**Background**

Small film and survey crews need to carry a stabilised reflex camera to places they reach by car and on foot. They ask for a folding octocopter camera drone that one person can unpack, fly and pack away. The maker is a small drone workshop that assembles by hand. It will build 150 a year.

**Goals**

- Carry a 0.75 kg reflex camera with lens, 118 mm wide, on its 1/4-20 UNC tripod thread. Accept cameras up to 1.5 kg.
- Hover on 1,300 W at 22.2 V for 0.22 h with the 0.75 kg camera.
- Keep the picture steady while the camera pans a full circle, rolls 45° each way and tilts from 30° up to straight down.
- In flight, keep the landing gear out of the lens's view up to 20° above the horizon, at every pan angle.
- Unfold and fold without tools or loose pieces.

**Constraints**

- Ready to fly with the 0.75 kg camera: at most 9.5 kg. Size structure and thrust for 11 kg.
- Full thrust at 11 kg: at least 1.5 times the weight. After losing any one motor, the aircraft must hold height long enough to land.
- Span over the turning propellers: at most 1.6 m.
- Folded, with camera and battery fitted: inside a case of 600 x 600 x 600 mm.
- Survive a 3 g landing at 11 kg on one side of the landing gear.
- Stand on a 20° slope, with 30 mm of air under the camera at any tilt.
- Use the crews' six-cell packs: 22.2 V, 16 Ah, 76 x 180 x 65 mm, 1.9 kg.
- Dry weather, 0 to 40 °C.
- No more than five dedicated moulds or dies.

---

## What 11 kg and 1,300 W demand

At 11 kg the weight is 108 N, or 13.5 N per rotor. A 3 g landing on one side puts 324 N on one skid. At the expected 8.3 kg each rotor lifts 10.2 N.

The power limit and the span limit together fix the propeller. With 381 mm discs the ideal hover power is 8 × 10.2^1.5 / √(2 × 1.225 × 0.114) = 0.49 kW, so 1.3 kW allows an overall efficiency of 38%.

| Choice | Taken | Rejected, and why |
|---|---|---|
| Propeller | 381 mm | 330 mm: 1.5 kW at the same efficiency. 432 mm: with 20 mm between discs, the span is 1.61 m |
| Folding | Arms down | Up: 409 + 387 = 796 mm high. Sideways: tips at √(171² + 387²) = 423 mm radius, 846 mm across |
| Landing gear | Two legs that swing up | Fixed legs cross the picture as the camera pans |
| Leg lock | Crank past dead centre | Servo alone: 1.2 N m against 38 N m at the leg |

The propeller axes lie at 525 mm radius, 402 mm apart, which leaves 21 mm between discs. Folding the arms down uses height that the camera and legs need anyway.

## A hinge that thrust closes

The hub is two 2.5 mm plates, 40 mm apart, with eight pairs of milled cheeks between them. Each arm pivots low, 6 mm above the bottom plate. The design thrust is 26 N, above the 23 N expected at 22.2 V. At 358 mm it gives 9.3 N m, which presses the root sleeve's end face against the cheeks. The latch therefore carries no thrust.

It does carry the arm's weight at rest: 1.1 N m over 17 mm is 65 N, or 194 N in a 3 g landing. A sprung 3 mm cross pin sits over a tongue on the sleeve and wedges along its slots, taking up play. Two captive knobs pull it back. Three disc springs give the pivot 1.8 N m of friction, so an unlatched arm stays where it is put.

The arm tube is 25 mm with a 1 mm wall. At the sleeve's mouth, 26 N × 328 mm / 435 mm³ is 20 MPa.

## Legs that lock without the servo

Each leg splays 18°, which puts the skids 392 mm apart. The landing load acts 118 mm outboard of the leg's pivot, and the link's line passes 24.8 mm from that pivot: 324 × 118 / 24.8 = 1,540 N in the link.

With the leg down, the crank rests on a stop 5° past dead centre. The stop takes 180 N and the servo gears nothing. A small spring returns the crank to the stop when the servo is off. The link's pins see 39 MPa in double shear. The crank's nearer bush takes 2.7 kN, a mean of 33 MPa and perhaps 50 MPa at its edge.

## A heavy tray to quiet the camera

Battery and gimbal share one tray on twelve silicone balls, so the battery's 1.9 kg helps to steady the camera. The tray stands on the balls, which work in compression. A gimbal hung alone from the hub would leave that mass on the shaking side.

A 1.5 kg camera adds 0.75 kg at 88 mm ahead of centre. Sliding the pack 35 mm aft cancels it (1.9 × 35 = 66 kg mm), and the straps allow 50 mm.

The roll motor's bearings are the most heavily loaded in the gimbal. About 2.2 kg at 3 g is 65 N, acting at the tilt axis, up to 129 mm ahead of the nearer bearing, with 9.5 mm between the two: 65 × 138.5 / 9.5 = 950 N, against 1,250 N static.

## Torque on each axis

- **Rotors:** hovering takes an estimated 0.20 N m. Torque grows with thrust, so 11 kg takes 0.26, against 0.35 rated.
- **Legs:** 0.225 kg, taken wholly at the skid, is 0.84 N m. The linkage gears this by 32/19.5 at mid-stroke, so the crank needs 0.51 N m at most. That is over the servo's 0.4 rated, for the seconds of a swing, but well under its 1.2 stall, and a long spring helps.
- **Pan, roll, tilt:** 2.2 kg out of balance by 10 mm takes 0.22 N m, against 0.25 rated. Slit clamps and rows of holes let the crew balance the camera more closely than that.

## Materials and processes at 150 a year

| Pieces | Material | Process and what it asks |
|---|---|---|
| Hub plates, cover, tray, damper bars, gimbal and camera plates | Carbon-cloth phenolic laminate, 2.5 and 3 mm | Routed; rounded inside corners |
| Arms, legs, rails, yoke | The same laminate, as tube | Sawn; joined by sockets and clamps |
| Skids | Aluminium 7075-T6, as tube | Sawn, anodised |
| Hinges, blade holders, clamps, gimbal brackets | Aluminium 6061-T6 | Milled, anodised |
| Leg cheeks, sockets, links, cranks | Aluminium 7075-T6 | Milled; cranks also turned and broached |
| Motor pods, blades | PA6-GF30 | Injection moulded; the pod walls have 2° of draft |
| Knobs, tube liners, skid tees | Aluminium 6061-T6 | Turned |
| Blade pivot bushes | Stainless steel 303 | Turned |
| Motor plates | Aluminium 6061-T6 | Laser-cut |
| Springs | Stainless steel 304 | Coiled |

The moulds are two pod halves and two blade hands. Each makes 1,200 pieces a year, which earns it its place.

A blade pulls 500 N at 7,000 rpm. On a 5 mm bush through a 4 mm root that is 25 MPa.

Bought parts include the motors, 40 A speed controllers, flight controller, servos, gimbal motors, slip ring, bearings and damping balls.

## Wires across moving joints

Two 6 AWG leads feed a heavy-copper centre board. Each arm's loom is tied to the bottom plate on one side of the hinge and gripped by a grommet in the sleeve on the other, so only the length between them bends. Gimbal power and video cross the pan axis in a slip ring. The camera's sensor loom runs through the hollow roll and tilt shafts. The satellite antenna and compass stand on a mast, about 100 mm above the centre board's currents.

## Building and servicing

1. Build each arm with its hinge, set the pivot friction, then screw the cheeks to the bottom plate.
2. Add the posts, battery socket and complete leg units.
3. Fit the electronics, then the top plate.
4. Hang the tray and gimbal; fit and balance the camera.
5. Fit the cover and mast, then the propellers, and last the battery.

Eight screws free the cover over the electronics. Two free a propeller. Six open a pod from below.

## Verdicts

- **Hover, 1,300 W for 0.22 h:** 355 Wh × 0.8 / 1,300 W = 0.22 h. To be tested.
- **Mass:** not shown against the 9.5 kg limit. The 8.3 kg allows 4.3 kg for the aircraft itself, but its drawn pieces look nearer 5 kg. They must be summed from the model, and the hover figures reworked to suit.
- **Thrust:** an estimated 23 N per rotor gives 1.7 times the weight at 11 kg. To be tested.
- **One motor lost:** with the opposite one throttled back, yaw would not balance, so all seven share the 108 N. None needs more than 19 N of its 23, but that is above rated torque. Good for landing only; to be tested.
- **Span:** met, 2 × (525 + 190.5) = 1,431 mm against 1,600.
- **Folded size:** met, about 530 mm across and 521 mm high in the 600 mm case.
- **Steady picture:** to be tested.
- **Camera movement:** met. Pan is endless, roll 60° each way (45° asked), tilt 45° up to 120° down (30° and 90° asked). With the cradle in its lower holes, software must keep the extremes of roll and tilt apart.
- **Camera size and thread:** met; 130 mm between the cradle sides for its 118 mm. A 1.5 kg camera is to be tested, because of the yoke's clamps.
- **Clear view:** met in a level hover, missed in faster flight. A raised skid lies 242 mm above the lens and at most 527 mm away, so 25° up. Leaning more than about 5° can bring it into view, and the pods leave the skids little room to rise. The case leaves only 600 − 521 = 79 mm for longer legs and a lower gimbal, and (242 + 79) / (527 + 79) is still just 28° up. So the flight controller must be set to hold the lean to 4° while filming, with a switch to lift the limit in wind. Is that fast enough for your shots?
- **3 g landing:** missed with the load on one skid end, otherwise to be tested. The leg tube sees 100 N × 330 mm / 331 mm³ = 100 MPa. On flat ground the skid's tee touches after about 2 mm and spares the skid. On rough ground it can rest on its end cushions alone and see 162 N × 200 mm / 88 mm³ = 370 MPa. That could break a laminate tube, so the skids are 7075-T6, which yields at about 500 MPa. A stone under one end alone can still bend a skid, at up to 324 × 200 / 88 = 740 MPa; it comes off with its tee by one bolt. The skid needs a 3 mm wall: 324 × 200 / 159 = 410 MPa, for 68 g more each, and end plugs to suit its 6 mm bore. The same stone puts √(65² + 33²) N m / 331 mm³ = 220 MPa in the leg tube, whose laminate must be proved for it.
- **20° slope:** met by estimate. With the mass centre 340 mm up, it tips at 30°.
- **Air under the camera:** met, about 50 mm against 30: the tilt axis is 135 mm up and the lens's rim swings at 86 mm at most.
- **Battery:** met; the 76 mm wide pack slides in between posts 86 mm apart.
- **Tools and loose pieces:** met; knobs free the arms by hand, and pins and blades stay on.
- **Moulds:** met, four of the five allowed.
- **Temperature:** to be tested.

These weak spots remain:

- Protection from a short: missed. A quick main fuse would drop the aircraft when it blew, but with none a short could set the pack alight. So each arm's feed needs its own fuse, which costs one motor if it blows, and the aircraft's main lead a slower one that only a dead short opens, when the motors have lost their power anyway. An arm's fuse must carry 23 A and the main one 180 A for seconds; their ratings, and room for their holders, have to be worked out.
- The hub is open, so this is no drone for rain.
- Pivot friction needs resetting as the washers wear, because a slipping arm can drop on a hand. This stays open until a wear test sets the interval, or a catch holds the half-raised arm. Two disc springs would exceed the arm's 1.1 N m by only a tenth; the third makes it 1.2 × 3/2 = 1.8 N m, six tenths over.
- Folded pods clear the skid tubes by about 2.5 mm; the tolerances from hinge to skid have yet to be added up.
- The yoke is kept from turning by clamp friction alone. It must be shown to hold 65 N × 113 mm = 7.3 N m, or be pinned.

To the buyer: the model that follows doesn't yet have the fuses in the arms' feeds and the main lead, or the thicker skids. I won't release the aircraft for building until they are in, the open points above are settled and you have answered my question on the clear view.

design.py (build123d, millimetres) builds the pieces and their assembly, and ends with product, the parts list, where each made piece names the folder of its shop programs. Its other words: bodies: what moves as one, the first standing still; joins: how the copies of a body hold; joints: a tree, each at 0 in the pose drawn; stops: copies that meet at the end of a range; loops: pins that close a linkage; springs: their two ends; order: each copy with the way it comes from, and how far; show: about six seconds of the product at work; yearly: how many are made in a year; spec: the ratings, loads, sizes and flows of such a product; drives: what moves each axis; tools: tool points with their payload; balances: it walks, flies, swims or balances; harnesses: wires and cables with their ends, holds and runs, cut to length. Part 1 of 4:

FILE: design.py
"""Folding carbon camera octocopter: eight latched arms, retracting legs and a three-axis gimbal."""

import math
from functools import cache

from build123d import *


# Screws: coarse pitch, clearance hole, and head (diameter, height, key). Each has a locknut or, in tapped metal, threadlocker
PITCH = {2.5: 0.45, 3: 0.5, 4: 0.7}
CLEAR = {2.5: 2.7, 3: 3.2, 4: 4.3}
BUTTON_HEAD = {2.5: (4.7, 1.4, 1.5), 3: (5.7, 1.65, 2), 4: (7.6, 2.2, 2.5)}  # ISO 7380
CAP_HEAD = {3: (5.5, 3, 2.5), 4: (7, 4, 3)}  # ISO 4762
SUNK_HEAD = {2.5: (5.6, 1.55, 1.5), 3: (6.72, 1.86, 2)}  # ISO 10642
PAN_HEAD = {2.2: (4.2, 1.8), 3: (5.6, 2.4)}
LOCKNUT = {2.5: (5, 2, 2.75), 3: (5.5, 2.4, 4), 4: (7, 3.2, 5)}  # ISO 10511: flats, hexagon, height
WASHER = {3: (3.2, 7, 0.5), 4: (4.3, 9, 0.8)}  # ISO 7089 sizes, in nylon or steel
SHOULDER_D, SHOULDER_L, SHOULDER_SCREW = 4, 6, (3, 7, 7, 3, 2)  # thread, its length, head, its height, key
STANDOFF_L, STANDOFF_FLATS, STANDOFF_STUD, STANDOFF_THREAD = 15, 5.5, 6, 8  # M3, male and female
PLAY = 0.1  # on the diameter of a tube's socket or a pivot hole
CLOSE_PLAY, BEARING_FIT, PUSH_FIT = 0.03, 0.01, 0.02  # the legs' pivots and spline; a bearing's seat; a plug
SOFT_FIT = 0.6  # foam and rubber that are pushed on
SLIT, LEAD_IN = 1, 0.3

# Hub
SHEET, THICK_SHEET = 2.5, 3
DECK_Z, HUB_GAP = 403, 40
BELLY_Z, ROOF_Z = DECK_Z - SHEET, DECK_Z + HUB_GAP
TOP_Z = ROOF_Z + SHEET
COVER_Z = TOP_Z + SHEET
ARM_COUNT, FIRST_ARM = 8, 247.5
ARM_STEP = 360 / ARM_COUNT
HUB_FLAT, LOBE_R, LOBE_W, LOBE_FILLET = 133, 166, 35, 6
WINDOW_IN, WINDOW_OUT, WINDOW_W, WINDOW_TIP = 49, 98, 44, 7.5
HATCH_R, COVER_R, COVER_SCREW_R, CLINCH_HOLE = 73, 89, 81.5, 4.2
NOSE_SLOT_Y, NOSE_SLOT = -125.5, (45, 7)
TAIL_SLOT_Y, TAIL_SLOT = 118, (14, 4)
TIE_SLOT, TIE_SLOT_Y, TIE_SLOT_PITCH = (7, 3.5), 64, 16
TIE_HOLE, TIE_PITCH, ARM_TIE_R, FEED_TIE_R = 6.5, 10.5, 104, 79
PIN_HOLE, TOP_PIN_HOLES, NOSE_PIN_HOLES = 2.2, [(-29, -116), (111, -66)], [(29, NOSE_SLOT_Y), (-29, NOSE_SLOT_Y)]
MAIN_GROMMET, SERVO_GROMMET, ARM_GROMMET, GROMMET_LIP = (30, 24, 36), (14, 10, 18), (10, 6.5, 12.5), 2  # hole, bore, flange

# Arm hinge, in the frame of its station: x outward, z above the bottom plate
CHEEK_IN, CHEEK_GAP, CHEEK_T, CHEEK_WEB, CHEEK_SCREW_R = 133.5, 22, 6, 1.5, (138, 161.5)
CHEEK_SCREWS = [(r, s * (CHEEK_GAP + CHEEK_T) / 2) for r in CHEEK_SCREW_R for s in (1, -1)]
FOLD_R, FOLD_Z, LUG_R, LUG_T = 171, 6, 4.5, 8.5
# Three nested disc springs draw the cheeks onto fibre washers with 1070 N. Their 1.8 N m holds the arm's 1.1 N m at any angle
FOLD_WASHER, DISC_SPRING, DISC_CONE, FOLD_SPRINGS = (3.2, 8, 0.5), (3.2, 8, 0.5), 0.05, 3  # the cone is 0.2 high when free
DIHEDRAL, FOLD_ANGLE, ARM_LIFT = 3, 90, 19
LATCH_R, LATCH_Z, LATCH_D, LATCH_L, LATCH_TRAVEL = 154, 31, 3, 45, 6
LATCH_TAKE_UP = 5  # the tongue rises by the dihedral, and the pin wedges along it, which takes up 0.25 of error either way
KNOB_D, KNOB_L, KNOB_Y, KNOB_EDGE, KNOB_GROOVE, KNOB_RECESS = 9, 9, 17.3, 0.6, (1.5, 0.8), (5.5, 3)
KNOB_BORE = LATCH_D - 0.03  # pressed on the pin
LATCH_SPRING_R, LATCH_SPRING_HOLE = 136, 3.8
LATCH_SPRING_D, LATCH_SPRING_WIRE, LATCH_SPRING_FREE = 3.5, 0.45, 24  # 11 N a pair when shut
LATCH_SPRING_L = LATCH_R - LATCH_D / 2 - LATCH_SPRING_R

# Arm, in its own frame: x along the tube from above the pivot
ARM_D, TUBE_WALL, MOTOR_X = 25, 1, 358
SLEEVE_D, SLEEVE_BACK, SLEEVE_FLOOR, SLEEVE_END, SLEEVE_SCREW_X = 28.5, -4, -1.5, 30, 13
KEEL_W, KEEL_Z, KNUCKLE_R = 16, -21, 4
FLUTE_X, FLUTE_Z, FLUTE_W = (9, 25), -17.2, 4
KNUCKLE_W = CHEEK_GAP - 2 * FOLD_WASHER[2]
# The keel's heel lies flat on the end of the bottom plate's lobe when the arm is folded
HEEL = [(x, -ARM_LIFT - (FOLD_R - LOBE_R) / math.cos(math.radians(DIHEDRAL)) - x * math.tan(math.radians(DIHEDRAL))) for x in (SLEEVE_BACK, 10)]
TONGUE_TIP, TONGUE_TOP, TONGUE_T, TONGUE_RAMP = -20.5, 5.35, 4, 3
LINER_D, LINER_BORE, LINER_L, LINER_EDGE = ARM_D - 2 * TUBE_WALL - PLAY, 16, 9, 1  # takes the sleeve screw
LOOM_HOLE, LOOM_HOLE_Z = ARM_GROMMET[0], -5

# Motor pod, about the motor's axis. Rows: x, half width, height above, depth below, corner radius
POD_ROWS = [(0, 29, 10, 12, 3), (-10, 27.6, 10, 12, 3), (-20, 24.8, 10.2, 12.2, 4), (-30, 21.8, 12, 13, 7), (-40, 18.9, 14.2, 14.3, 11), (-49, 16.5, 14.9, 14.9, 13.6), (-57, 15.2, 15, 15, 14.4), (-66, 15, 15, 15, 14.5)]
POD_WALL, POD_DRAFT, POD_SEAT_X, POD_PEG_X, POD_PEG_Z = 2.2, 2, -42, -58, 18.5
POD_SCREWS = [(x, s * y) for x, y in ((17.3, 17.3), (-33, 15)) for s in (1, -1)]
NECK_SCREWS, NECK_EAR_D, NECK_EAR_H, NECK_GAP = [(-47, 15.6), (-47, -15.6)], 6.4, 8.5, 0.3  # the shells clamp the tube across this gap; epoxy keeps the upper one set when the pod is open
POD_SCREW_Z, MOTOR_Z, MOTOR_SEAT_T, SHAFT_HOLE = 2.5, 10.6, 3.2, 9.4
MOTOR_PLATE_D, MOTOR_PLATE_T = 33, 2  # spreads the motor screws' 4 kN over the nylon, 5.4 MPa
ARM_L = MOTOR_X + POD_SEAT_X - SLEEVE_FLOOR
ESC_SIZE, ESC_X, ESC_Z = (40, 21, 7), -12, -9.2
SINK_SIZE, SINK_X, SINK_FIN, SINK_FINS = (22, 15, 5), -7, 1, 6  # its heat sink stands out through the pod's floor
VENT, SIDE_VENT_Y, NOSE_VENT_X = (20, 4), 16.5, 17  # the downwash enters by the lead window and leaves here, as rain does

# 4114 outrunner and folding propeller
MOTOR_D, MOTOR_H, MOTOR_BASE_D, MOTOR_PCD, MOTOR_SHAFT = 46.4, 30.5, 38, 25, 4
STATOR_D, STATOR_H, STATOR_Z, BELL_Z = 41, 14, 15.5, 25.5
MOTOR_BEARING, MOTOR_BEARING_Z = (4, 9, 4), (1, 20)
MOTOR_HOLES = [(MOTOR_PCD / 2, 0), (0, MOTOR_PCD / 2), (-MOTOR_PCD / 2, 0), (0, -MOTOR_PCD / 2)]
HOLDER_HOLES = [(0, 6), (0, -6)]
BLADE_X, HOLDER_W, HOLDER_T, CAP_T, ROOT_T = 25, 13, 4, 2, 4
# A blade pulls 500 N at 7000 rpm, 25 MPa on its bush. The bush is pressed into the holder and clamped by screw and locknut; a wave washer's 15 N give 30 N mm against folding
PIVOT_D, BLADE_WASHER, WAVE_WASHER, WAVE_GAP = 5, (5.3, 10, 0.5), (5.3, 10, 0.2), 0.6
PIVOT_SEAT, PIVOT_SEAT_DEPTH = PIVOT_D - CLOSE_PLAY, 1.5
NUT_RELIEF, NUT_RELIEF_X = 1, 20.5  # lifts the locknut clear of the bell
BLADE_SWING = (-123, 133)  # until the blade meets the holder or its cap
BLADE_PIVOTS = [(BLADE_X, 0), (-BLADE_X, 0)]
BLADE_Z = HOLDER_T + BLADE_WASHER[2] + ROOT_T / 2
CAP_Z = HOLDER_T + ROOT_T + 2 * BLADE_WASHER[2] + WAVE_GAP
PIVOT_L = CAP_Z - HOLDER_T + PIVOT_SEAT_DEPTH
# Blade rows: span from the pivot, leading edge, trailing edge, thickness, thickness of the edges, angle (5.5 inch pitch)
BLADE_NECK = [(13, 6.5, -6.5, 4, 4, 0), (19, 9, -11, 3.8, 2.2, 11), (25, 10.8, -19, 3.5, 1, 17), (31, 10.8, -22, 3.3, 0.8, 18)]
BLADE_ROWS = [BLADE_NECK[-1], (58, 10, -18.7, 2.9, 0.8, 15), (85, 9.1, -15.4, 2.5, 0.8, 11.4), (112, 8.2, -12.1, 2.1, 0.8, 9.2), (139, 7.3, -8.8, 1.7, 0.8, 7.7), (165.5, 6.5, -5.5, 1.3, 0.8, 6.7)]
BLADE_CAMBER = 1  # the mean line rises by the thickness less the edge's: a hollow face, with 6% of camber
BLADE_STEPS = [0, 0.12, 0.32, 0.66, 1]  # along each section's curves
PARKED = [(96, -3, -17), (99, 1, 0), (83, -1, -4), (89, 2, 4), (93, 10, -5), (93, 2, -18), (89, 9, -8), (112, -18, -41)]

# Retracting leg on the +x side; the other is the same, turned half round
LEG_X, LEG_L, LEG_SPLAY, LEG_SWING = 78, 382, 18, 75
SKID_L, CUSHION_D, CUSHION_L, SMALL_D, LEG_D = 480, 30, 60, 12, 22
CUSHION_BORE = SMALL_D - SOFT_FIT
LEG_Z = CUSHION_D / 2 + LEG_L * math.cos(math.radians(LEG_SPLAY))
SEAT_W, SEAT_NECK, SEAT_FLOOR, SEAT_END, SEAT_LEVER, SEAT_BOSS_D, SEAT_WINDOW, LEG_BOLT_IN = 27, -27, -22, -52, -36, 12, 13, 22
TEE_SHOULDER, TEE_SPIGOT, TEE_TIP, TEE_BORE = 16, 30, -11, 16
LEG_TUBE_L = LEG_L + SEAT_FLOOR - TEE_SHOULDER
# Crank and link lock past their dead centre. A 3 g landing at 11 kg on one skid puts 1540 N on the link: 39 MPa of double shear
# in its pins, 190 MPa in its bow, 50 MPa on the nearer of the crank's two bushes and 180 N on the stop
LEVER, CRANK, LINK, PAST_CENTRE = 32, 19.5, 58, 5
LINK_Y, FORK_GAP, LINK_R, LINK_NOTCH, LINK_BOW, LINK_PIN_D, LINK_PIN_L = 19, 6, 4.8, 7, 18, 5, 16
LINK_MID, LINK_T, LINK_PIN_SEAT = LINK_Y + FORK_GAP / 2, FORK_GAP - 2 * PLAY, LINK_PIN_D - PUSH_FIT
FORK_R, FORK_REACH, FORK_THROAT, FORK_BEARING = 6, 8, 5.8, 125
CRANK_Y, CRANK_T, CRANK_R, CRANK_HUB_L, CRANK_BORE = LINK_Y + FORK_GAP, 5, 5, 27.7, 7.5
BUSH_BORE, BUSH_D, BUSH_L, BUSH_FLANGE, BUSH_WALL, BUSH_BOSS_D, BUSH_BOSS_L = 12, 14, 7, 20, 1, 22, 20
LEVER_PIN = Vector(0, -LEVER).rotate(Axis.Z, PAST_CENTRE - LEG_SWING / 2)  # these lie in the cheek's plane, from the leg's pivot
FORK_PIN = LEVER_PIN.rotate(Axis.Z, -LEG_SPLAY)
CRANK_OVER = Vector(CRANK, 0).rotate(Axis.Z, PAST_CENTRE)
CRANK_AT = LEVER_PIN + Vector(math.sqrt(LINK**2 - CRANK_OVER.Y**2) + CRANK_OVER.X, 0).rotate(Axis.Z, PAST_CENTRE)
CRANK_PIN = CRANK_AT - Vector(CRANK, 0)
CRANK_STOP = CRANK_PIN + Vector(0, CRANK_R + CAP_HEAD[3][0] / 2)
RETRACT_T, RETRACT_Y, DRIVE_Y = 6, SEAT_W / 2 + PLAY + WASHER[4][2], CRANK_Y + CRANK_T + PLAY + BUSH_WALL
RETRACT_OUT, SEAT_BOSS_Y = RETRACT_Y + RETRACT_T, DRIVE_Y - WASHER[4][2] - PLAY
RETRACT_TOP = BELLY_Z - SHEET - LEG_Z
RETRACT_SCREW_X, RETRACT_HEEL = (-14, 44), [(-22, RETRACT_TOP), (-10, -8)]
RETRACT_SCREWS = [(LEG_X + x, y) for x in RETRACT_SCREW_X for y in (RETRACT_Y + RETRACT_T / 2, -DRIVE_Y - RETRACT_T / 2)]
RETRACT_PLATE_X, RETRACT_PLATE_Y, RETRACT_PLATE_W = (52, 155), -8.5, 63
SPRING_ANCHOR, COLLAR_Z, COLLAR_T, COLLAR_PIN_X, COLLAR_SCREW_X = Vector(30, 12), -212, 8, 5, -17.5
LEG_SPRING_D, LEG_SPRING_WIRE, LEG_SPRING_FREE = 5.7, 0.8, 148  # its hooks go round the shoulder screws; both tension springs are measured over their hooks
SPRING_EYE = Vector(COLLAR_PIN_X, COLLAR_Z).rotate(Axis.Z, LEG_SPLAY)
LEG_SPRING_L = (SPRING_EYE - SPRING_ANCHOR).length + SHOULDER_D + LEG_SPRING_WIRE
LINK_ANGLE = 180 + math.degrees(math.asin((CRANK_PIN - LEVER_PIN).Y / LINK))
# The lock spring lifts the link with 9 N, and so returns the unpowered crank to its stop with 60 N mm
LOCK_SPRING_D, LOCK_SPRING_WIRE, LOCK_SPRING_FREE = 6, 0.8, 32  # its lower hook is given a quarter turn, to pass through the link's eye
LOCK_EYE, LOCK_EYE_D, LOCK_WEB, LOCK_RECESS, LOCK_ANCHOR_L = Vector(32, -2.3), 2.5, 1.8, 6, 14
LOCK_PULL = CRANK_PIN + LOCK_EYE.rotate(Axis.Z, LINK_ANGLE) - SPRING_ANCHOR
LOCK_SPRING_L = LOCK_PULL.length + (SHOULDER_D - LOCK_EYE_D) / 2 + LOCK_SPRING_WIRE
# Low-profile servo with the standard 40 x 20 mounting and 25-tooth spline
SERVO_CASE, SERVO_MID, SERVO_UP, SERVO_DOWN, SERVO_EARS, SERVO_EAR_T = (40.4, 20), -10.1, 10, 15.5, 54.5, 2.5
SERVO_HOLES = [(SERVO_MID + x, y) for x in (-24.75, 24.75) for y in (-5, 5)]
SERVO_SPACER, SPLINE_D, SPLINE_ROOT, SPLINE_TEETH, SPLINE_TOP, SPLINE_THREAD = 25, 5.9, 5.4, 25, 15.4, 4.8
SERVO_Y = DRIVE_Y + RETRACT_T + SERVO_SPACER + SERVO_EAR_T
HORN_Y = SERVO_Y - SPLINE_TOP
SERVO_LEAD = (60, -60)

# Damped payload tray
BAR_Z, DAMPER_GAP, DAMPER_D, DAMPER_NECK = 277, 18, 16, 9
TRAY_Z = BAR_Z + THICK_SHEET + DAMPER_GAP
TRAY_TOP = TRAY_Z + THICK_SHEET
CORNERS = [(1, 1), (-1, 1), (-1, -1), (1, -1)]
DAMPER_CLUSTER = [(93.5, 82), (110.5, 82), (102, 97)]
DAMPERS = [(a * x, b * y) for a, b in CORNERS for x, y in DAMPER_CLUSTER]
POST_X, POST_Y, POST_D, POST_HOLE = 47, 88, 8, 17
POSTS = [(a * POST_X, b * POST_Y) for a, b in CORNERS]
POST_L = BELLY_Z - BAR_Z - THICK_SHEET
RAIL_X, RAIL_FRONT, RAIL_L, RAIL_CLAMP_Y = 77.5, -153, 273, 110
CLAMP_W, CLAMP_T, CLAMP_FOOT, CLAMP_HOLE_X, CLAMP_SCREW, CLAMP_TIP = 16, 8, 25, 9, 10, 14
CLAMP_REACH, HOOK_REACH, HOOK_Y = 8, 18, (-62, -26)
RAIL_Z = TRAY_Z - CLAMP_REACH
BATTERY_SIZE, BATTERY_Y = (76, 180, 65), 35
STRAP_Y, STRAP_W, STRAP_T = (5, 58), 20, 1.2  # the pack slides up to 50 mm aft under both straps, to trim a heavier camera
INLET_SIZE, POLE_PITCH, POLE_D, POLE_DEPTH, INLET_WAIST = (30, 25, 12), 13, 9, 14, 1  # AS150: two 7 mm bullets, their solder cups inside the housing
INLET_AT = (76, 107, BELLY_Z - INLET_SIZE[2] / 2)
SADDLE_X, SADDLE_SIZE, SADDLE_SCREW = -19, (39, 14, 8), 15.5
SADDLE_SCREWS = [(INLET_AT[0] + SADDLE_X, INLET_AT[1] + s * SADDLE_SCREW) for s in (1, -1)]
VIDEO_AT, VIDEO_SIZE = (69, -85), (28, 38, 14)
# The aerials hang below all the carbon plates, the two of the radio at right angles to each other
SMA_AT, SMA_D, SMA_PITCH, SMA_L, VIDEO_ELBOW, VIDEO_WHIP = (-8, -VIDEO_SIZE[1] / 2, 7), 6.35, 0.706, 5, 19, 56
AERIAL_X, AERIAL_HOLE, AERIAL_CAP, AERIAL_KNEE, AERIAL_WHIP, AERIAL_SPLAY = 20, 6.5, 2, 10, 58, 45

# Gimbal, about the pan axis
PAN_Y, AXIS_Z, PAN_POSE, TILT_POSE = -POST_Y, 135, -3, 20  # the pan axis passes through the centre of all that it carries
GIMBAL_D, GIMBAL_H, GIMBAL_BORE, GIMBAL_BEARING, GIMBAL_BEARING_Z = 63, 25, 12.7, (15, 24, 5), (5, 14.5)  # 6802: 1250 N static, against 800 N at 3 g
GIMBAL_BOSS = GIMBAL_BEARING[1] + 3
HANGER_Z = RAIL_Z - HOOK_REACH - THICK_SHEET
PAN_Z = HANGER_Z - GIMBAL_H
PAN_ARM_T, PAN_ARM_W, PAN_ARM_BRIDGE, PAD_R, ROLL_POST_T, POST_SCREW_X = 8, 30, 66, 19, 6, 9
PAN_PAD_T, PAN_PAD_END = 4, 34  # the cradle rolls through under it
LOOM_BORE, ROLL_HUB_BORE, SLIP_RING_L, SLIP_ROTOR_D, SLIP_ROTOR_L = 14, 12, 26, 5, 10.5
YOKE_Y, YOKE_DROP, YOKE_SHIFT, TILT_Y, ROLL_HUB_W, HUB_SCREW_X = 76, 13.5, -7, -37, 34, (9, -9)
ROLL_FACE = YOKE_Y + CLAMP_W / 2
ROLL_BACK = ROLL_FACE + GIMBAL_H
CRADLE_X, CRADLE_T, CRADLE_TUBES, CRADLE_DROP, CRADLE_RIM = (-77, 61), 4, (-8, 34), 43, 9
CRADLE_STEP = MOTOR_PCD / 2 * math.sin(math.radians(45))
CRADLE_HEIGHTS = [k * CRADLE_STEP for k in range(3)]  # the cradle hangs lower by these holes to balance a taller camera
TILT_STOP, CRADLE_SLOT, CRADLE_TIE, CRADLE_TIE_HOLE = (-9.5, 7.5), 9, (11, -21), 4  # the stop keeps the loom from winding up
TILT_BEARING, BEARING_GAP = (4, 9, 4), 1.5  # 684
BRACKET_T, SOCKET_FROM, SOCKET_TO, SOCKET_DEPTH = 4, 36, 58, 18
TILT_BACK = CRADLE_X[1] + GIMBAL_H + BRACKET_T
IDLER_BACK = CRADLE_X[0] - STANDOFF_L - BEARING_GAP - BRACKET_T
SIDE_X = (IDLER_BACK + CLAMP_W / 2, TILT_BACK - CLAMP_W / 2)
YOKE_TUBE_L, SIDE_TUBE_L, CRADLE_TUBE_L = 192, 84, CRADLE_X[1] - CRADLE_X[0]
LENS_X, LENS_Z, TRIPOD_Y, CAMERA_CLAMP_X = 11, 6, 22, (11, 0)
CAMERA_FLOOR = CLAMP_REACH + THICK_SHEET - CRADLE_DROP
CAMERA_X, CAMERA_Y, CAMERA_H = (-70, 48), (8, 50), 74
BAYONET = [(0, -5), (27, -5), (27, -3), (25, -3), (25, 0)]  # radius, height
CONTROLLER_SIZE, CONTROLLER_Z, SENSOR_SIZE, SENSOR_AT = (44, 44, 14), 74, (18, 18, 5), (13, -42)

# Antenna mast
FOOT_SPAN, FOOT_T, FOOT_H, FOOT_SCREW_R, MAST_D, MAST_L = 42, 2, 14, 15, 4, 59
MAST_SEAT_D, MAST_SEAT_H, MAST_SEAT_DEPTH, ANTENNA_D, ANTENNA_H = 28, 12, 9, 47, 10
ANTENNA_DISC = [(3.5, 0), (4, 0.5), (4, 7), (MAST_SEAT_D / 2, MAST_SEAT_H - 2)]  # radius, height
MAST_Z = COVER_Z + 1
ANTENNA_Z = MAST_Z + MAST_L + MAST_SEAT_H - MAST_SEAT_DEPTH

# Electronics between the plates
BOARD_FLAT, BOARD_T, BOARD_SPACER, BOARD_HOLE_XY = 62, 2, 5, 35
BOARD_HOLES = [(a * BOARD_HOLE_XY, b * BOARD_HOLE_XY) for a, b in CORNERS]
BOARD_Z = DECK_Z + BOARD_SPACER
VOLTS, ARM_SOCKET_R, SIGNAL_SOCKET, SMALL_SOCKET_R, LINK_SOCKET, MODULE_SOCKET = 22.2, 54, (57, 13.5), 57, (0, 42), (-45, -8)
INLET_PITCH, INLET_HOLE, XT60_PITCH = 14, 5.6, 7.2
LINK_PINS = "M6 M7 M8 M1 GEAR GND GND SBUS M2 M3 M4 M5"
PILOT_SIZE, PILOT_PAD, PILOT_PAD_AT = (46, 33, 18), (10, 3), (17, 11)
PILOT_Z = BOARD_Z + BOARD_T + PILOT_PAD[1]
RECEIVER_SIZE, MODULE_SIZE, LAMP_SIZE = (24, 28, 14), (28, 38, 10), (12, 24, 8)
RECEIVER_AT, MODULE_AT, LAMP_AT = (96, 90), (110, 225), (112, 45)  # radius, bearing

UP, DOWN = (0, 0, 1), (0, 0, -1)
ON_FLOOR = (Align.CENTER, Align.CENTER, Align.MIN)
HANGING = (Align.CENTER, Align.CENTER, Align.MAX)


# ---------------------------------------------------------------- features
def facing(at, way):
    """A place whose z axis points along way."""
    return Plane(origin=at, z_dir=way).location


def drilled(at, way, d, depth):
    with Locations(facing(at, way)):
        Cylinder(d / 2, depth, align=ON_FLOOR, mode=Mode.SUBTRACT)


def bored(at, way, d, depth):
    """A seat for a tube or a bearing, with its lead-in."""
    drilled(at, way, d, depth)
    with Locations(facing(at, way)):
        Cone(d / 2 + LEAD_IN, d / 2, LEAD_IN, align=ON_FLOOR, mode=Mode.SUBTRACT)


def tapped(at, way, d, depth):
    """A blind thread, with its tap drill two pitches deeper."""
    drilled(at, way, d, depth)
    drilled(at, way, d - PITCH[d], depth + 2 * PITCH[d])


def sunk(d):
    CounterSinkHole(CLEAR[d] / 2, SUNK_HEAD[d][0] / 2, counter_sink_angle=90)


def pinched(at, way, toward, width, length, across):
    """A slit from a bore outward, and the M3 hole across it: clear on the head's side, tapped beyond."""
    middle = Vector(at) + Vector(way) * (width / 2)
    with Locations(Plane(middle, x_dir=toward, z_dir=way)):
        Box(length, across, SLIT, mode=Mode.SUBTRACT)
    drilled(at, way, CLEAR[3], width / 2)
    drilled(at, way, 3, width)


def radius_of(vertex):
    return math.hypot(vertex.X, vertex.Y)


def turned(points):
    with BuildPart() as piece:
        with BuildSketch(Plane.XZ):
            Polygon(*points, align=None)
        revolve(axis=Axis.Z)
    return piece.part


def make_ring(bore, outside, length):
    with BuildPart() as ring:
        with BuildSketch():
            Circle(outside / 2)
            Circle(bore / 2, mode=Mode.SUBTRACT)
        extrude(amount=length)
    return ring.part


def make_small_tube(length):
    return make_ring(SMALL_D - 2 * TUBE_WALL, SMALL_D, length)


# ---------------------------------------------------------------- hub
def hub_outline():
    with BuildSketch() as outline:
        RegularPolygon(HUB_FLAT, ARM_COUNT, major_radius=False, rotation=FIRST_ARM)
        with PolarLocations(LOBE_R - 20, ARM_COUNT, FIRST_ARM):
            Rectangle(40, LOBE_W)
        fillet([v for v in outline.vertices() if radius_of(v) < LOBE_R], LOBE_FILLET)
        fillet([v for v in outline.vertices() if radius_of(v) > LOBE_R], 1)
    return outline.sketch


def hub_windows():
    centre = Vector(WINDOW_IN + WINDOW_TIP, 0)
    corner = Vector(WINDOW_OUT, WINDOW_W / 2) - centre
    touch = centre + (corner.normalized() * WINDOW_TIP).rotate(Axis.Z, math.degrees(math.acos(WINDOW_TIP / corner.length)))
    with BuildSketch() as window:
        with BuildLine():
            Polyline((touch.X, touch.Y), (WINDOW_OUT, WINDOW_W / 2), (WINDOW_OUT, -WINDOW_W / 2), (touch.X, -touch.Y))
            ThreePointArc((touch.X, -touch.Y), (WINDOW_IN, 0), (touch.X, touch.Y))
        make_face()
        fillet(window.vertices().group_by(Axis.X)[-1], 1.6)
    with BuildSketch() as windows:
        with PolarLocations(0, ARM_COUNT):
            add(window.sketch)
    return windows.sketch


def make_top_plate():
    outline, windows = hub_outline(), hub_windows()
    with BuildPart() as plate:
        with BuildSketch():
            add(outline)
            add(windows, mode=Mode.SUBTRACT)
            Circle(HATCH_R, mode=Mode.SUBTRACT)  # the hatch under the cover
        extrude(amount=SHEET)
        with Locations((0, 0, SHEET)), PolarLocations(0, ARM_COUNT, FIRST_ARM):
            with Locations(*CHEEK_SCREWS):
                sunk(2.5)
            with Locations((COVER_SCREW_R, 0)):
                Hole(CLINCH_HOLE / 2)
        with Locations(*TOP_PIN_HOLES):
            Hole(PIN_HOLE / 2)
    return plate.part


def make_top_cover():
    windows = hub_windows()
    with BuildPart() as cover:
        with BuildSketch() as star:
            Circle(COVER_R)
            add(windows, mode=Mode.SUBTRACT)
            fillet([v for v in star.vertices() if radius_of(v) > COVER_R - 1], 4)
        extrude(amount=SHEET)
        with Locations((0, 0, SHEET)):
            with PolarLocations(COVER_SCREW_R, ARM_COUNT, FIRST_ARM):
                sunk(2.5)
            with PolarLocations(FOOT_SCREW_R, 4):
                Hole(CLEAR[2.5] / 2)
    return cover.part


def make_bottom_plate():
    outline = hub_outline()
    with BuildPart() as plate:
        with BuildSketch():
            add(outline)
            with Locations((0, NOSE_SLOT_Y)):
                RectangleRounded(*NOSE_SLOT, 2, mode=Mode.SUBTRACT)
            with Locations((0, TAIL_SLOT_Y)):
                SlotOverall(*TAIL_SLOT, mode=Mode.SUBTRACT)
            Circle(MAIN_GROMMET[0] / 2, mode=Mode.SUBTRACT)
            with Locations((0, TIE_SLOT_Y)), GridLocations(TIE_SLOT_PITCH, 0, 2, 1):
                SlotOverall(*TIE_SLOT, rotation=90, mode=Mode.SUBTRACT)
            for ties in (PolarLocations(ARM_TIE_R, ARM_COUNT, FIRST_ARM), PolarLocations(FEED_TIE_R, 2, MODULE_AT[1])):
                with ties, GridLocations(0, TIE_PITCH, 1, 2):
                    Circle(TIE_HOLE / 2, mode=Mode.SUBTRACT)
            with Locations(*NOSE_PIN_HOLES):
                Circle(PIN_HOLE / 2, mode=Mode.SUBTRACT)
            with PolarLocations(0, 2):
                with Locations(SERVO_LEAD):
                    Circle(SERVO_GROMMET[0] / 2, mode=Mode.SUBTRACT)
                with Locations(*RETRACT_SCREWS):
                    Circle(CLEAR[3] / 2, mode=Mode.SUBTRACT)
            with Locations(*BOARD_HOLES, *SADDLE_SCREWS):
                Circle(CLEAR[3] / 2, mode=Mode.SUBTRACT)
            with Locations(*POSTS):
                Circle(CLEAR[4] / 2, mode=Mode.SUBTRACT)
        extrude(amount=SHEET)
        with PolarLocations(0, ARM_COUNT, FIRST_ARM), Locations(*[facing((x, y, 0), DOWN) for x, y in CHEEK_SCREWS]):
            sunk(2.5)
    return plate.part


def make_centre_board():
    with BuildPart() as board:
        with BuildSketch():
            RegularPolygon(BOARD_FLAT, ARM_COUNT, major_radius=False)
            with Locations(*BOARD_HOLES):
                Circle(CLEAR[3] / 2, mode=Mode.SUBTRACT)
            with GridLocations(INLET_PITCH, 0, 2, 1):
                Circle(INLET_HOLE / 2, mode=Mode.SUBTRACT)  # for the 6 AWG leads
            with PolarLocations(ARM_SOCKET_R, ARM_COUNT, FIRST_ARM), GridLocations(0, XT60_PITCH, 1, 2):
                Circle(2.7 / 2, mode=Mode.SUBTRACT)  # for the XT60 sockets
        extrude(amount=BOARD_T)
    return board.part


def make_mast_foot():
    with BuildPart() as foot:
        with BuildSketch() as cross:
            Circle(11)
            with PolarLocations(0, 2, angular_range=180):
                RectangleRounded(FOOT_SPAN, 8, 2.5)
            fillet([v for v in cross.vertices() if radius_of(v) < 12], 2)
            with PolarLocations(FOOT_SCREW_R - 1, 4):
                SlotOverall(9, CLEAR[2.5], mode=Mode.SUBTRACT)
        extrude(amount=FOOT_T)
        Cylinder(4.5, FOOT_H, align=ON_FLOOR)
        drilled((0, 0, FOOT_H), DOWN, MAST_D + PLAY, FOOT_H)
    return foot.part


def make_mast():
    with BuildPart() as mast:
        Cylinder(MAST_D / 2, MAST_L, align=ON_FLOOR)
    return mast.part


def make_antenna_disc():
    bore = (MAST_D + PLAY) / 2
    return turned([(bore, 0), *ANTENNA_DISC, (MAST_SEAT_D / 2, MAST_SEAT_H), (0, MAST_SEAT_H), (0, MAST_SEAT_DEPTH), (bore, MAST_SEAT_DEPTH)])


# ---------------------------------------------------------------- arm hinge
def stop_face(height):
    """How far out the cheek's edge lies: flight loads press the sleeve's end against it."""
    return FOLD_R + SLEEVE_BACK / math.cos(math.radians(DIHEDRAL)) - (height - FOLD_Z) * math.tan(math.radians(DIHEDRAL))


@cache
def make_right_cheek():
    """Lies flat: x outward, y up from the bottom plate, z from its inner face."""
    with BuildPart() as cheek:
        with BuildSketch() as side:
            Polygon((CHEEK_IN, 0), (LOBE_R, 0), (FOLD_R, FOLD_Z - LUG_R), (FOLD_R, FOLD_Z + LUG_R), (stop_face(FOLD_Z + LUG_R), FOLD_Z + LUG_R), (stop_face(HUB_GAP), HUB_GAP), (CHEEK_IN, HUB_GAP), align=None)
            fillet(side.vertices().sort_by_distance((stop_face(FOLD_Z), FOLD_Z + LUG_R))[0], 2.6)
            with Locations((FOLD_R, FOLD_Z)):
                Circle(LUG_R)
            with Locations((LATCH_R + (LATCH_TAKE_UP - LATCH_TRAVEL) / 2, LATCH_Z)):
                SlotCenterToCenter(LATCH_TRAVEL + LATCH_TAKE_UP - PLAY, LATCH_D + PLAY, mode=Mode.SUBTRACT)
        extrude(amount=CHEEK_T)
        with Locations((FOLD_R, FOLD_Z)):
            Cylinder(LUG_R, LUG_T, align=ON_FLOOR)
        with BuildSketch(Plane.XY.offset(CHEEK_T)):
            with Locations((142.5, 17.5), (156.5, 17.5)):
                RectangleRounded(12, 17, 3)
        extrude(amount=CHEEK_WEB - CHEEK_T, mode=Mode.SUBTRACT)
        drilled((FOLD_R, FOLD_Z, LUG_T), DOWN, 3 + PLAY, LUG_T)
        drilled((FOLD_R, LATCH_Z, CHEEK_T / 2), (-1, 0, 0), LATCH_SPRING_HOLE, FOLD_R - LATCH_SPRING_R)
        with Locations(facing((LATCH_SPRING_R, LATCH_Z, CHEEK_T / 2), (-1, 0, 0))):
            Cone(LATCH_SPRING_HOLE / 2, 0, 0.3 * LATCH_SPRING_HOLE, align=ON_FLOOR, mode=Mode.SUBTRACT)  # the drill's point centres the spring
        for r in CHEEK_SCREW_R:
            tapped((r, 0, CHEEK_T / 2), (0, 1, 0), 2.5, 4.6)
            tapped((r, HUB_GAP, CHEEK_T / 2), (0, -1, 0), 2.5, 4.6)
    return cheek.part


def make_left_cheek():
    right = make_right_cheek()
    with BuildPart() as cheek:
        mirror(right, Plane.XY)
    return cheek.part


def make_root_sleeve():
    with BuildPart() as sleeve:
        with BuildSketch(Plane.YZ.offset(SLEEVE_BACK)) as section:
            Circle(SLEEVE_D / 2)
            Rectangle(KNUCKLE_W, -HEEL[1][1] + 1, align=(Align.CENTER, Align.MAX))
            fillet([v for v in section.vertices() if KEEL_Z < v.Y < -1], 5.5)
        extrude(amount=SLEEVE_END - SLEEVE_BACK)
        with BuildSketch(Plane.XZ) as flank:  # knuckle, heel and keel
            Polygon(*HEEL, (SLEEVE_END, KEEL_Z), (SLEEVE_END, SLEEVE_D), (SLEEVE_BACK, SLEEVE_D), align=None)
            fillet(flank.vertices().sort_by_distance(HEEL[0])[0], KNUCKLE_R)
        extrude(amount=SLEEVE_D, both=True, mode=Mode.INTERSECT)
        for side in (1, -1):
            with BuildSketch(Plane.XZ.offset(side * KEEL_W / 2)):
                with Locations((sum(FLUTE_X) / 2, FLUTE_Z)):
                    SlotCenterToCenter(FLUTE_X[1] - FLUTE_X[0], FLUTE_W)
            extrude(amount=side * KNUCKLE_W, mode=Mode.SUBTRACT)
        with BuildSketch(Plane.XZ) as tongue:  # its ramp pushes the latch pin back as the arm rises
            with Locations((SLEEVE_BACK, TONGUE_TOP)):
                Rectangle(SLEEVE_BACK - TONGUE_TIP, TONGUE_T, align=Align.MAX)
            chamfer(tongue.vertices().sort_by_distance((TONGUE_TIP, 0))[0], TONGUE_RAMP)
        extrude(amount=KNUCKLE_W / 2, both=True)
        bored((SLEEVE_END, 0, 0), (-1, 0, 0), ARM_D + PLAY, SLEEVE_END - SLEEVE_FLOOR)
        drilled((SLEEVE_BACK, 0, LOOM_HOLE_Z), (1, 0, 0), LOOM_HOLE, SLEEVE_FLOOR - SLEEVE_BACK)
        drilled((0, KNUCKLE_W / 2, -ARM_LIFT), (0, -1, 0), 3 + PLAY, KNUCKLE_W)
        drilled((SLEEVE_SCREW_X, 0, 0), UP, CLEAR[3], SLEEVE_D)
    return sleeve.part


def make_latch_knob():
    with BuildPart() as knob:
        Cylinder(KNOB_D / 2, KNOB_L, align=ON_FLOOR)
        chamfer(knob.edges().sort_by(Axis.Z)[-1], KNOB_EDGE)
        with BuildSketch(Plane.XZ):
            with Locations((KNOB_D / 2, KNOB_L / 2)):
                Rectangle(2 * KNOB_GROOVE[1], KNOB_GROOVE[0])
        revolve(axis=Axis.Z, mode=Mode.SUBTRACT)
        with Locations((0, 0, KNOB_L)):
            CounterBoreHole(KNOB_BORE / 2, KNOB_RECESS[0] / 2, KNOB_RECESS[1])
    return knob.part


def make_latch_spring():
    return make_ring(LATCH_SPRING_D - 2 * LATCH_SPRING_WIRE, LATCH_SPRING_D, LATCH_SPRING_L)


def make_arm_tube():
    tube = make_ring(ARM_D - 2 * TUBE_WALL, ARM_D, ARM_L)
    with BuildPart() as arm:
        add(tube)
        drilled((0, 0, SLEEVE_SCREW_X - SLEEVE_FLOOR), (-1, 0, 0), CLEAR[3], ARM_D)
        drilled((0, 0, MOTOR_X + POD_PEG_X - SLEEVE_FLOOR), (1, 0, 0), CLEAR[3], ARM_D)
    return arm.part


def make_tube_liner():
    ring = make_ring(LINER_BORE, LINER_D, LINER_L)
    with BuildPart() as liner:
        add(ring)
        chamfer(liner.edges().filter_by(GeomType.CIRCLE).group_by(SortBy.RADIUS)[0], LINER_EDGE)
        drilled((0, 0, LINER_L / 2), (1, 0, 0), 3, LINER_D)
    return liner.part


# ---------------------------------------------------------------- motor pod: both shells stand on their rim
def pod_section(half, height, corner):
    with BuildSketch() as section:
        Trapezoid(2 * half, height, 90 - POD_DRAFT, align=(Align.CENTER, Align.MIN))
        fillet(section.vertices().group_by(Axis.Y)[-1], corner)
    return section.sketch.face()


def pod_form(upper, wall, count):
    """A half round nose that flows into the neck; the last section leans by the draft."""
    rows = POD_ROWS[:count]
    faces = [Pos(x, 0, 0) * Rot(0, POD_DRAFT * (x == rows[-1][0]), 0) * Plane.YZ.location * pod_section(half - wall, (above if upper else below) - wall, corner - wall) for x, half, above, below, corner in rows]
    nose = split(faces[0], Plane.XZ)
    with BuildPart() as form:
        loft(faces)
        revolve(nose.faces(), Axis.Z, 180)
    return form.part


def drafted_pin(d, height, **how):
    Cone(d / 2, d / 2 - height * math.tan(math.radians(1)), height, align=ON_FLOOR, **how)


@cache
def pod_skin(upper):
    form = pod_form(upper, 0, len(POD_ROWS))
    with BuildPart() as skin:
        add(form)
        with Locations(*NECK_SCREWS):
            drafted_pin(NECK_EAR_D, NECK_EAR_H if upper else POD_SCREW_Z)
        if upper:
            drafted_pin(MOTOR_BASE_D + 2, MOTOR_Z)
        else:
            with Locations((POD_PEG_X, 0)):
                drafted_pin(8, POD_PEG_Z)
            with Locations(*[(x, y, POD_SCREW_Z) for x, y in POD_SCREWS + NECK_SCREWS]):
                Cone(2.25, 2.5, 14, align=ON_FLOOR, mode=Mode.SUBTRACT)
    return skin.part


@cache
def pod_room(upper):
    """The inside of a shell with its openings."""
    form = pod_form(upper, POD_WALL, 5)
    with BuildPart() as room:
        add(form)
        with Locations(*POD_SCREWS):
            boss = 2.8 if upper else 3.7
            Cone(boss, boss + 0.3, 16, align=ON_FLOOR, mode=Mode.SUBTRACT)
        with BuildSketch():  # the tube's seat
            Polygon((POD_ROWS[-1][0] - 1, 0), (POD_SEAT_X + 5, 0), (POD_SEAT_X + 4, 9), (POD_SEAT_X + 0.3, ARM_D / 2), (POD_ROWS[-1][0] - 1, ARM_D / 2), align=None)
        revolve(axis=Axis.X, revolution_arc=180)
        if upper:
            with Locations((0, 0, MOTOR_Z - MOTOR_SEAT_T)):
                Cone(17, 18, 3, align=ON_FLOOR, mode=Mode.SUBTRACT)  # flat for the motor plate
            drafted_pin(SHAFT_HOLE, 12)
            with Locations(*[(x, y, 6) for x, y in MOTOR_HOLES]):
                drafted_pin(3.4, 6)
            with Locations(*POD_SCREWS, *NECK_SCREWS):
                Cone(0.92, 0.78, 16, align=ON_FLOOR)
            with Locations((POD_SEAT_X + 4, 0)):
                Box(30, 50, NECK_GAP, align=(Align.MAX, Align.CENTER, Align.MIN))
            with BuildSketch(Plane.XY.offset(4)):
                with Locations((-27.5, 0)):
                    RectangleRounded(12, 12, 3)  # window for the motor's leads
            extrude(amount=12, taper=POD_DRAFT)
        else:
            with BuildSketch(Plane.XY.offset(-ESC_Z)):
                with Locations((SINK_X, 0)):
                    RectangleRounded(SINK_SIZE[0] + 8, ESC_SIZE[1], 2)  # ledge for the speed controller
            extrude(amount=3, taper=-10, mode=Mode.SUBTRACT)
            with BuildSketch(Plane.XY.offset(8)):
                with Locations((SINK_X, 0)):
                    RectangleRounded(SINK_SIZE[0] + 1.4, SINK_SIZE[1] + 1.4, 1)
                    with GridLocations(0, 2 * SIDE_VENT_Y, 1, 2):
                        SlotOverall(*VENT)
                with Locations((NOSE_VENT_X, 0)):
                    SlotOverall(*VENT, rotation=90)
            extrude(amount=6, taper=POD_DRAFT)
            with Locations(*POD_SCREWS, *NECK_SCREWS):
                drafted_pin(2.5, POD_SCREW_Z + 1)
            with Locations((POD_PEG_X, 0, 11)):
                drafted_pin(2.6, 9)
    return room.part


def make_pod_shell(upper):
    skin, room = pod_skin(upper), pod_room(upper)
    with BuildPart() as shell:
        add(skin)
        add(room, mode=Mode.SUBTRACT)
    return shell.part


def make_motor_plate():
    ring = make_ring(SHAFT_HOLE, MOTOR_PLATE_D, MOTOR_PLATE_T)
    with BuildPart() as plate:
        add(ring)
        with Locations(*MOTOR_HOLES):
            Hole(CLEAR[3] / 2)
    return plate.part


# ---------------------------------------------------------------- propeller
def holder_outline():
    with BuildSketch() as outline:
        SlotCenterToCenter(2 * BLADE_X, HOLDER_W)
        SlotOverall(20, 9, rotation=90)
        fillet([v for v in outline.vertices() if abs(v.X) < 6 and abs(abs(v.Y) - HOLDER_W / 2) < 0.01], 3.2)
        with GridLocations(27, 0, 2, 1):
            SlotOverall(12, 4, mode=Mode.SUBTRACT)
    return outline.sketch


def make_blade_holder():
    outline = holder_outline()
    with BuildPart() as holder:
        extrude(outline, HOLDER_T)
        with BuildSketch():
            SlotOverall(19, 8, rotation=90)
        extrude(amount=CAP_Z)
        Hole((MOTOR_SHAFT + PLAY) / 2)
        with Locations(*HOLDER_HOLES, *BLADE_PIVOTS):
            Hole(CLEAR[3] / 2)
        for x, y in BLADE_PIVOTS:
            drilled((x, y, HOLDER_T), DOWN, PIVOT_SEAT, PIVOT_SEAT_DEPTH)
        with PolarLocations(NUT_RELIEF_X, 2):
            Box(HOLDER_W, 2 * HOLDER_W, NUT_RELIEF, align=(Align.MIN, Align.CENTER, Align.MIN), mode=Mode.SUBTRACT)
    return holder.part


def make_holder_cap():
    outline = holder_outline()
    with BuildPart() as cap:
        extrude(outline, CAP_T)
        with Locations(*HOLDER_HOLES, *BLADE_PIVOTS):
            Hole(CLEAR[3] / 2)
    return cap.part


def make_pivot_bush():
    ring = make_ring(3 + PLAY, PIVOT_D, PIVOT_L)
    with BuildPart() as bush:
        add(ring)
        chamfer(bush.edges().group_by(Axis.Z)[-1].sort_by(SortBy.RADIUS)[-1], 2 * PLAY)
    return bush.part


def blade_line(row, hand, side):
    """Points from the leading to the trailing edge: on the back (side 1), the face (-1) or the mean line (0)."""
    span, lead, trail, thick, edge, angle = row
    points = []
    for along, fullness in ((0, 0), (0.1, 0.66), (0.3, 1), (0.65, 0.68), (1, 0)):
        y = lead + (trail - lead) * along
        belly = (thick - edge) * fullness
        points.append((span, hand * y, y * math.tan(math.radians(angle)) + BLADE_CAMBER * belly + side * (edge + belly) / 2))
    return points


def blade_section(row, hand):
    back, face = blade_line(row, hand, 1), blade_line(row, hand, -1)
    return Face(Wire([Edge.make_spline([Vector(p) for p in back], parameters=BLADE_STEPS), Edge.make_line(back[-1], face[-1]), Edge.make_spline([Vector(p) for p in face], parameters=BLADE_STEPS), Edge.make_line(face[0], back[0])]))


def make_blade(hand):
    """hand 1 turns anticlockwise seen from above, -1 clockwise. Blades are paired by mass to 0.02 g, and each propeller is balanced."""
    neck, wing = ([blade_section(row, hand) for row in rows] for rows in (BLADE_NECK, BLADE_ROWS))
    with BuildPart() as blade:
        with BuildSketch():
            Circle(HOLDER_W / 2)
            Rectangle(BLADE_NECK[0][0], HOLDER_W, align=(Align.MIN, Align.CENTER))
            Circle(PIVOT_D / 2 + PLAY, mode=Mode.SUBTRACT)
        extrude(amount=ROOT_T / 2, both=True)
        loft(neck)
        loft(wing)
    return blade.part


# ---------------------------------------------------------------- retracting leg
def make_retract_plate():
    inner, outer = RETRACT_PLATE_X
    with BuildPart() as plate:
        with BuildSketch():
            with Locations(((inner + outer) / 2, RETRACT_PLATE_Y)):
                RectangleRounded(outer - inner, RETRACT_PLATE_W, 2)
                with GridLocations(49, 0, 2, 1):
                    RectangleRounded(42, 40, 4, mode=Mode.SUBTRACT)
            with PolarLocations(ARM_TIE_R, 1, -ARM_STEP / 2):
                Circle(TIE_HOLE, mode=Mode.SUBTRACT)  # clears the tie of an arm loom
            with Locations(*RETRACT_SCREWS):
                Circle(CLEAR[3] / 2, mode=Mode.SUBTRACT)
        extrude(amount=SHEET)
    return plate.part


def make_retract_cheek(driven):
    """Lies flat, about the leg's pivot. The driven one goes on to the servo, and carries the crank in a long boss."""
    end, foot = (CRANK_AT.X + 20, CRANK_AT.Y - 12) if driven else (RETRACT_SCREW_X[1] + 8, RETRACT_HEEL[1][1])
    with BuildPart() as cheek:
        with BuildSketch() as side:
            toe = [(22, foot), (end, foot), (end, -4), (end - 5, RETRACT_TOP)] if driven else [(14, foot), (end, 7), (end, RETRACT_TOP)]
            Polygon(*RETRACT_HEEL, *toe, align=None)
            fillet([v for v in side.vertices() if v.Y < RETRACT_TOP - 1], 8)
            with Locations((15, 7)):
                Circle(5.5, mode=Mode.SUBTRACT)
            Circle((4 + CLOSE_PLAY) / 2, mode=Mode.SUBTRACT)
            with Locations(SPRING_ANCHOR):
                Circle(3 / 2, mode=Mode.SUBTRACT)
        extrude(amount=RETRACT_T)
        if driven:
            with BuildSketch():
                with Locations((CRANK_AT.X - 3, 1)):
                    SlotOverall(32, 14)
                with Locations((30, -2), (13, -10)):
                    Circle(5.5)
                with Locations(CRANK_STOP, *[CRANK_AT + hole for hole in SERVO_HOLES]):
                    Circle(3 / 2)
            extrude(amount=RETRACT_T, mode=Mode.SUBTRACT)
            with Locations(CRANK_AT):
                Cylinder(BUSH_BOSS_D / 2, BUSH_BOSS_L, align=ON_FLOOR)
            with Locations(facing(CRANK_AT, DOWN), Pos(CRANK_AT) * Pos(0, 0, BUSH_BOSS_L)):
                CounterSinkHole(BUSH_D / 2, BUSH_D / 2 + BUSH_WALL, counter_sink_angle=90)  # H7; the bushes are sold oversize
        for x in RETRACT_SCREW_X:
            tapped((x, RETRACT_TOP, RETRACT_T / 2), (0, -1, 0), 3, 8)
    return cheek.part


def make_leg_socket():
    """About its pivot, with the leg pointing down."""
    fork = Pos(FORK_PIN) * Rot(0, 0, FORK_BEARING)
    with BuildPart() as seat:
        with BuildSketch(Plane.XZ) as head:
            Polygon((SEAT_W / 2, SEAT_NECK), (SEAT_W / 2, SEAT_NECK + 9), (6, 7), (-5, 7), (SEAT_LEVER, -9), (SEAT_LEVER, -17), (SEAT_LEVER + 7, SEAT_NECK), align=None)
            fillet([v for v in head.vertices() if v.X < 7], 4)
            with Locations((-11, -12)):
                Circle(SEAT_WINDOW / 2, mode=Mode.SUBTRACT)
        extrude(amount=SEAT_W / 2, both=True)
        with BuildSketch(Plane.XZ):  # the pivot's boss and the link's fork reach up to the drive cheek
            Circle(SEAT_BOSS_D / 2)
            with Locations(fork * Pos(FORK_REACH / 2, 0)):
                SlotCenterToCenter(FORK_REACH, 2 * FORK_R)
        extrude(amount=SEAT_BOSS_Y)
        with BuildSketch(Plane.XZ.offset(LINK_Y)):
            with Locations(fork * Pos(FORK_THROAT, 0)):
                Rectangle(3 * FORK_R, 3 * FORK_R, align=(Align.MAX, Align.CENTER))
        extrude(amount=FORK_GAP, mode=Mode.SUBTRACT)
        with BuildSketch(Plane.XY.offset(SEAT_NECK)):
            RectangleRounded(SEAT_W, SEAT_W, 9.5)
        extrude(amount=SEAT_END - SEAT_NECK)
        bored((0, 0, SEAT_END), UP, LEG_D + PLAY, SEAT_FLOOR - SEAT_END)
        drilled((0, SEAT_W / 2, 0), (0, -1, 0), 4 + CLOSE_PLAY, SEAT_W / 2 + SEAT_BOSS_Y)
        drilled((SEAT_W / 2, 0, SEAT_FLOOR - LEG_BOLT_IN), (-1, 0, 0), CLEAR[3], SEAT_W)
        drilled((FORK_PIN.X, -SEAT_BOSS_Y, FORK_PIN.Y), (0, 1, 0), LINK_PIN_SEAT, SEAT_W / 2 + SEAT_BOSS_Y)
    return seat.part

def spline_points(over=0):
    return [tuple(Vector(((SPLINE_ROOT, SPLINE_D)[i % 2] + over) / 2, 0).rotate(Axis.Z, 180 * i / SPLINE_TEETH))[:2] for i in range(2 * SPLINE_TEETH)]


def make_crank():
    """A forked crank on a long journal; z runs from the link's face toward the servo."""
    back = FORK_GAP + CRANK_T
    with BuildPart() as crank:
        with BuildSketch() as web:
            Circle(BUSH_FLANGE / 2)
            with Locations((CRANK / 2, 0)):
                SlotCenterToCenter(CRANK, 2 * CRANK_R)
            fillet([v for v in web.vertices() if 1 < v.X < CRANK - 1], 3.2)
        extrude(amount=CRANK_T)
        extrude(Pos(0, 0, -back) * web.sketch, CRANK_T)
        with Locations((0, 0, -back)):
            Cylinder((BUSH_BORE - CLOSE_PLAY) / 2, back + CRANK_HUB_L, align=ON_FLOOR)
        chamfer(crank.edges().sort_by(Axis.Z)[-1], LEAD_IN)
        with BuildSketch():
            Polygon(*spline_points(CLOSE_PLAY), align=None)
        extrude(amount=CRANK_HUB_L, mode=Mode.SUBTRACT)
        drilled((0, 0, -back), UP, CRANK_BORE, back + HORN_Y - CRANK_Y)  # for the horn screw and its washer
        drilled((CRANK, 0, CRANK_T), DOWN, LINK_PIN_SEAT, LINK_PIN_L)
    return crank.part


def make_link():
    """From the crank's pin along x; it bows round the crank's shaft, which it meets with the leg up."""
    with BuildPart() as link:
        with BuildSketch() as side:
            Polygon((-LINK_R, -LINK_R), (LINK + LINK_R, -LINK_R), (LINK + LINK_R, LINK_R), (CRANK + LINK_NOTCH, LINK_BOW), (CRANK - LINK_NOTCH, LINK_BOW), (-LINK_R, LINK_R), align=None)
            fillet(side.vertices(), LINK_R)
            with Locations((CRANK, -LINK_NOTCH)):
                SlotCenterToCenter(2 * LINK_NOTCH, 2 * LINK_NOTCH, rotation=90, mode=Mode.SUBTRACT)
            fillet([v for v in side.vertices().group_by(Axis.Y)[0] if 1 < v.X < LINK - 1], 3)
            with Locations((0, 0), (LINK, 0)):
                Circle((LINK_PIN_D + CLOSE_PLAY) / 2, mode=Mode.SUBTRACT)
            with Locations(LOCK_EYE):
                Circle(LOCK_EYE_D / 2, mode=Mode.SUBTRACT)
        extrude(amount=LINK_T / 2, both=True)
        for face in (1, -1):  # a thin web takes the lock spring's hook
            with BuildSketch(Plane.XY.offset(face * LOCK_WEB / 2)):
                SlotCenterPoint((LOCK_EYE.X, -LINK_R), LOCK_EYE, LOCK_RECESS)
            extrude(amount=face * LINK_T, mode=Mode.SUBTRACT)
    return link.part


def make_lock_spring():
    return make_ring(LOCK_SPRING_D - 2 * LOCK_SPRING_WIRE, LOCK_SPRING_D, LOCK_SPRING_L)


def make_leg_tube():
    tube = make_ring(LEG_D - 2 * TUBE_WALL, LEG_D, LEG_TUBE_L)
    with BuildPart() as leg:
        add(tube)
        drilled((0, LEG_D / 2, LEG_BOLT_IN), (0, -1, 0), CLEAR[3], LEG_D)
        drilled((LEG_D / 2, 0, LEG_TUBE_L - LEG_BOLT_IN), (-1, 0, 0), CLEAR[3], LEG_D)
    return leg.part


def tee_profile():
    spigot, top = LEG_D / 2 - TUBE_WALL - PLAY / 2, TEE_SHOULDER + TEE_SPIGOT
    return [(0, TEE_TIP), (7, TEE_TIP), (9.5, TEE_TIP + 2.5), (9.5, 8), (LEG_D / 2, TEE_SHOULDER - 2), (LEG_D / 2, TEE_SHOULDER), (spigot, TEE_SHOULDER), (spigot, top - 1), (spigot - 0.6, top), (TEE_BORE / 2, top), (TEE_BORE / 2, TEE_SHOULDER), (0, TEE_SHOULDER)]


def make_skid_tee():
    blank = turned(tee_profile())
    with BuildPart() as tee:
        add(blank)
        drilled((0, LEG_D / 2, 0), (0, -1, 0), SMALL_D + PLAY, LEG_D)
        drilled((0, LEG_D / 2, TEE_SHOULDER + LEG_BOLT_IN), (0, -1, 0), CLEAR[3], LEG_D)
    return tee.part


def make_leg_collar():
    with BuildPart() as collar:
        with BuildSketch() as ring:
            Circle(LEG_D / 2 + 2.5)
            Rectangle(4 - COLLAR_SCREW_X, 10, align=(Align.MAX, Align.CENTER))
            with Locations((COLLAR_PIN_X, 0)):
                Rectangle(8, RETRACT_OUT, align=(Align.CENTER, Align.MAX))
            fillet([v for v in ring.vertices() if radius_of(v) < LEG_D / 2 + 3 and abs(v.Y) > 1], 3.2)
        extrude(amount=COLLAR_T / 2, both=True)
        bored((0, 0, COLLAR_T / 2), DOWN, LEG_D + PLAY, COLLAR_T)
        pinched((COLLAR_SCREW_X, 5, 0), (0, -1, 0), (1, 0, 0), 10, 16, COLLAR_T)
        drilled((COLLAR_PIN_X, -RETRACT_OUT, 0), (0, 1, 0), 3, 13)
    return collar.part


def make_leg_spring():
    return make_ring(LEG_SPRING_D - 2 * LEG_SPRING_WIRE, LEG_SPRING_D, LEG_SPRING_L)


def make_skid_cushion():
    return make_ring(CUSHION_BORE, CUSHION_D, CUSHION_L)


# ---------------------------------------------------------------- payload tray
def make_post():
    with BuildPart() as post:
        Cylinder(POST_D / 2, POST_L, align=ON_FLOOR)
        tapped((0, 0, 0), UP, 4, 9)
        tapped((0, 0, POST_L), DOWN, 4, 9)
    return post.part


def make_damper_bar():
    with BuildPart() as bar:
        with BuildSketch() as outline:
            half = [(80, 76), (86, 72), (120.5, 72), (120.5, 88), (109, 107), (95, 107), (89, 100)]
            Polygon(*half, *[(-x, y) for x, y in reversed(half)], align=None)
            with Locations((0, POST_Y)):
                Circle(16)
            fillet(outline.vertices(), 5)
            with Locations((0, POST_Y)):
                Circle(LOOM_BORE / 2, mode=Mode.SUBTRACT)  # in front the slip ring's lead passes here
                with GridLocations(2 * AERIAL_X, 0, 2, 1):
                    Circle(AERIAL_HOLE / 2, mode=Mode.SUBTRACT)
            with Locations(*DAMPERS[:6]):
                Circle(DAMPER_NECK / 2, mode=Mode.SUBTRACT)
            with Locations(*POSTS[:2]):
                Circle(CLEAR[4] / 2, mode=Mode.SUBTRACT)
        extrude(amount=THICK_SHEET)
    return bar.part
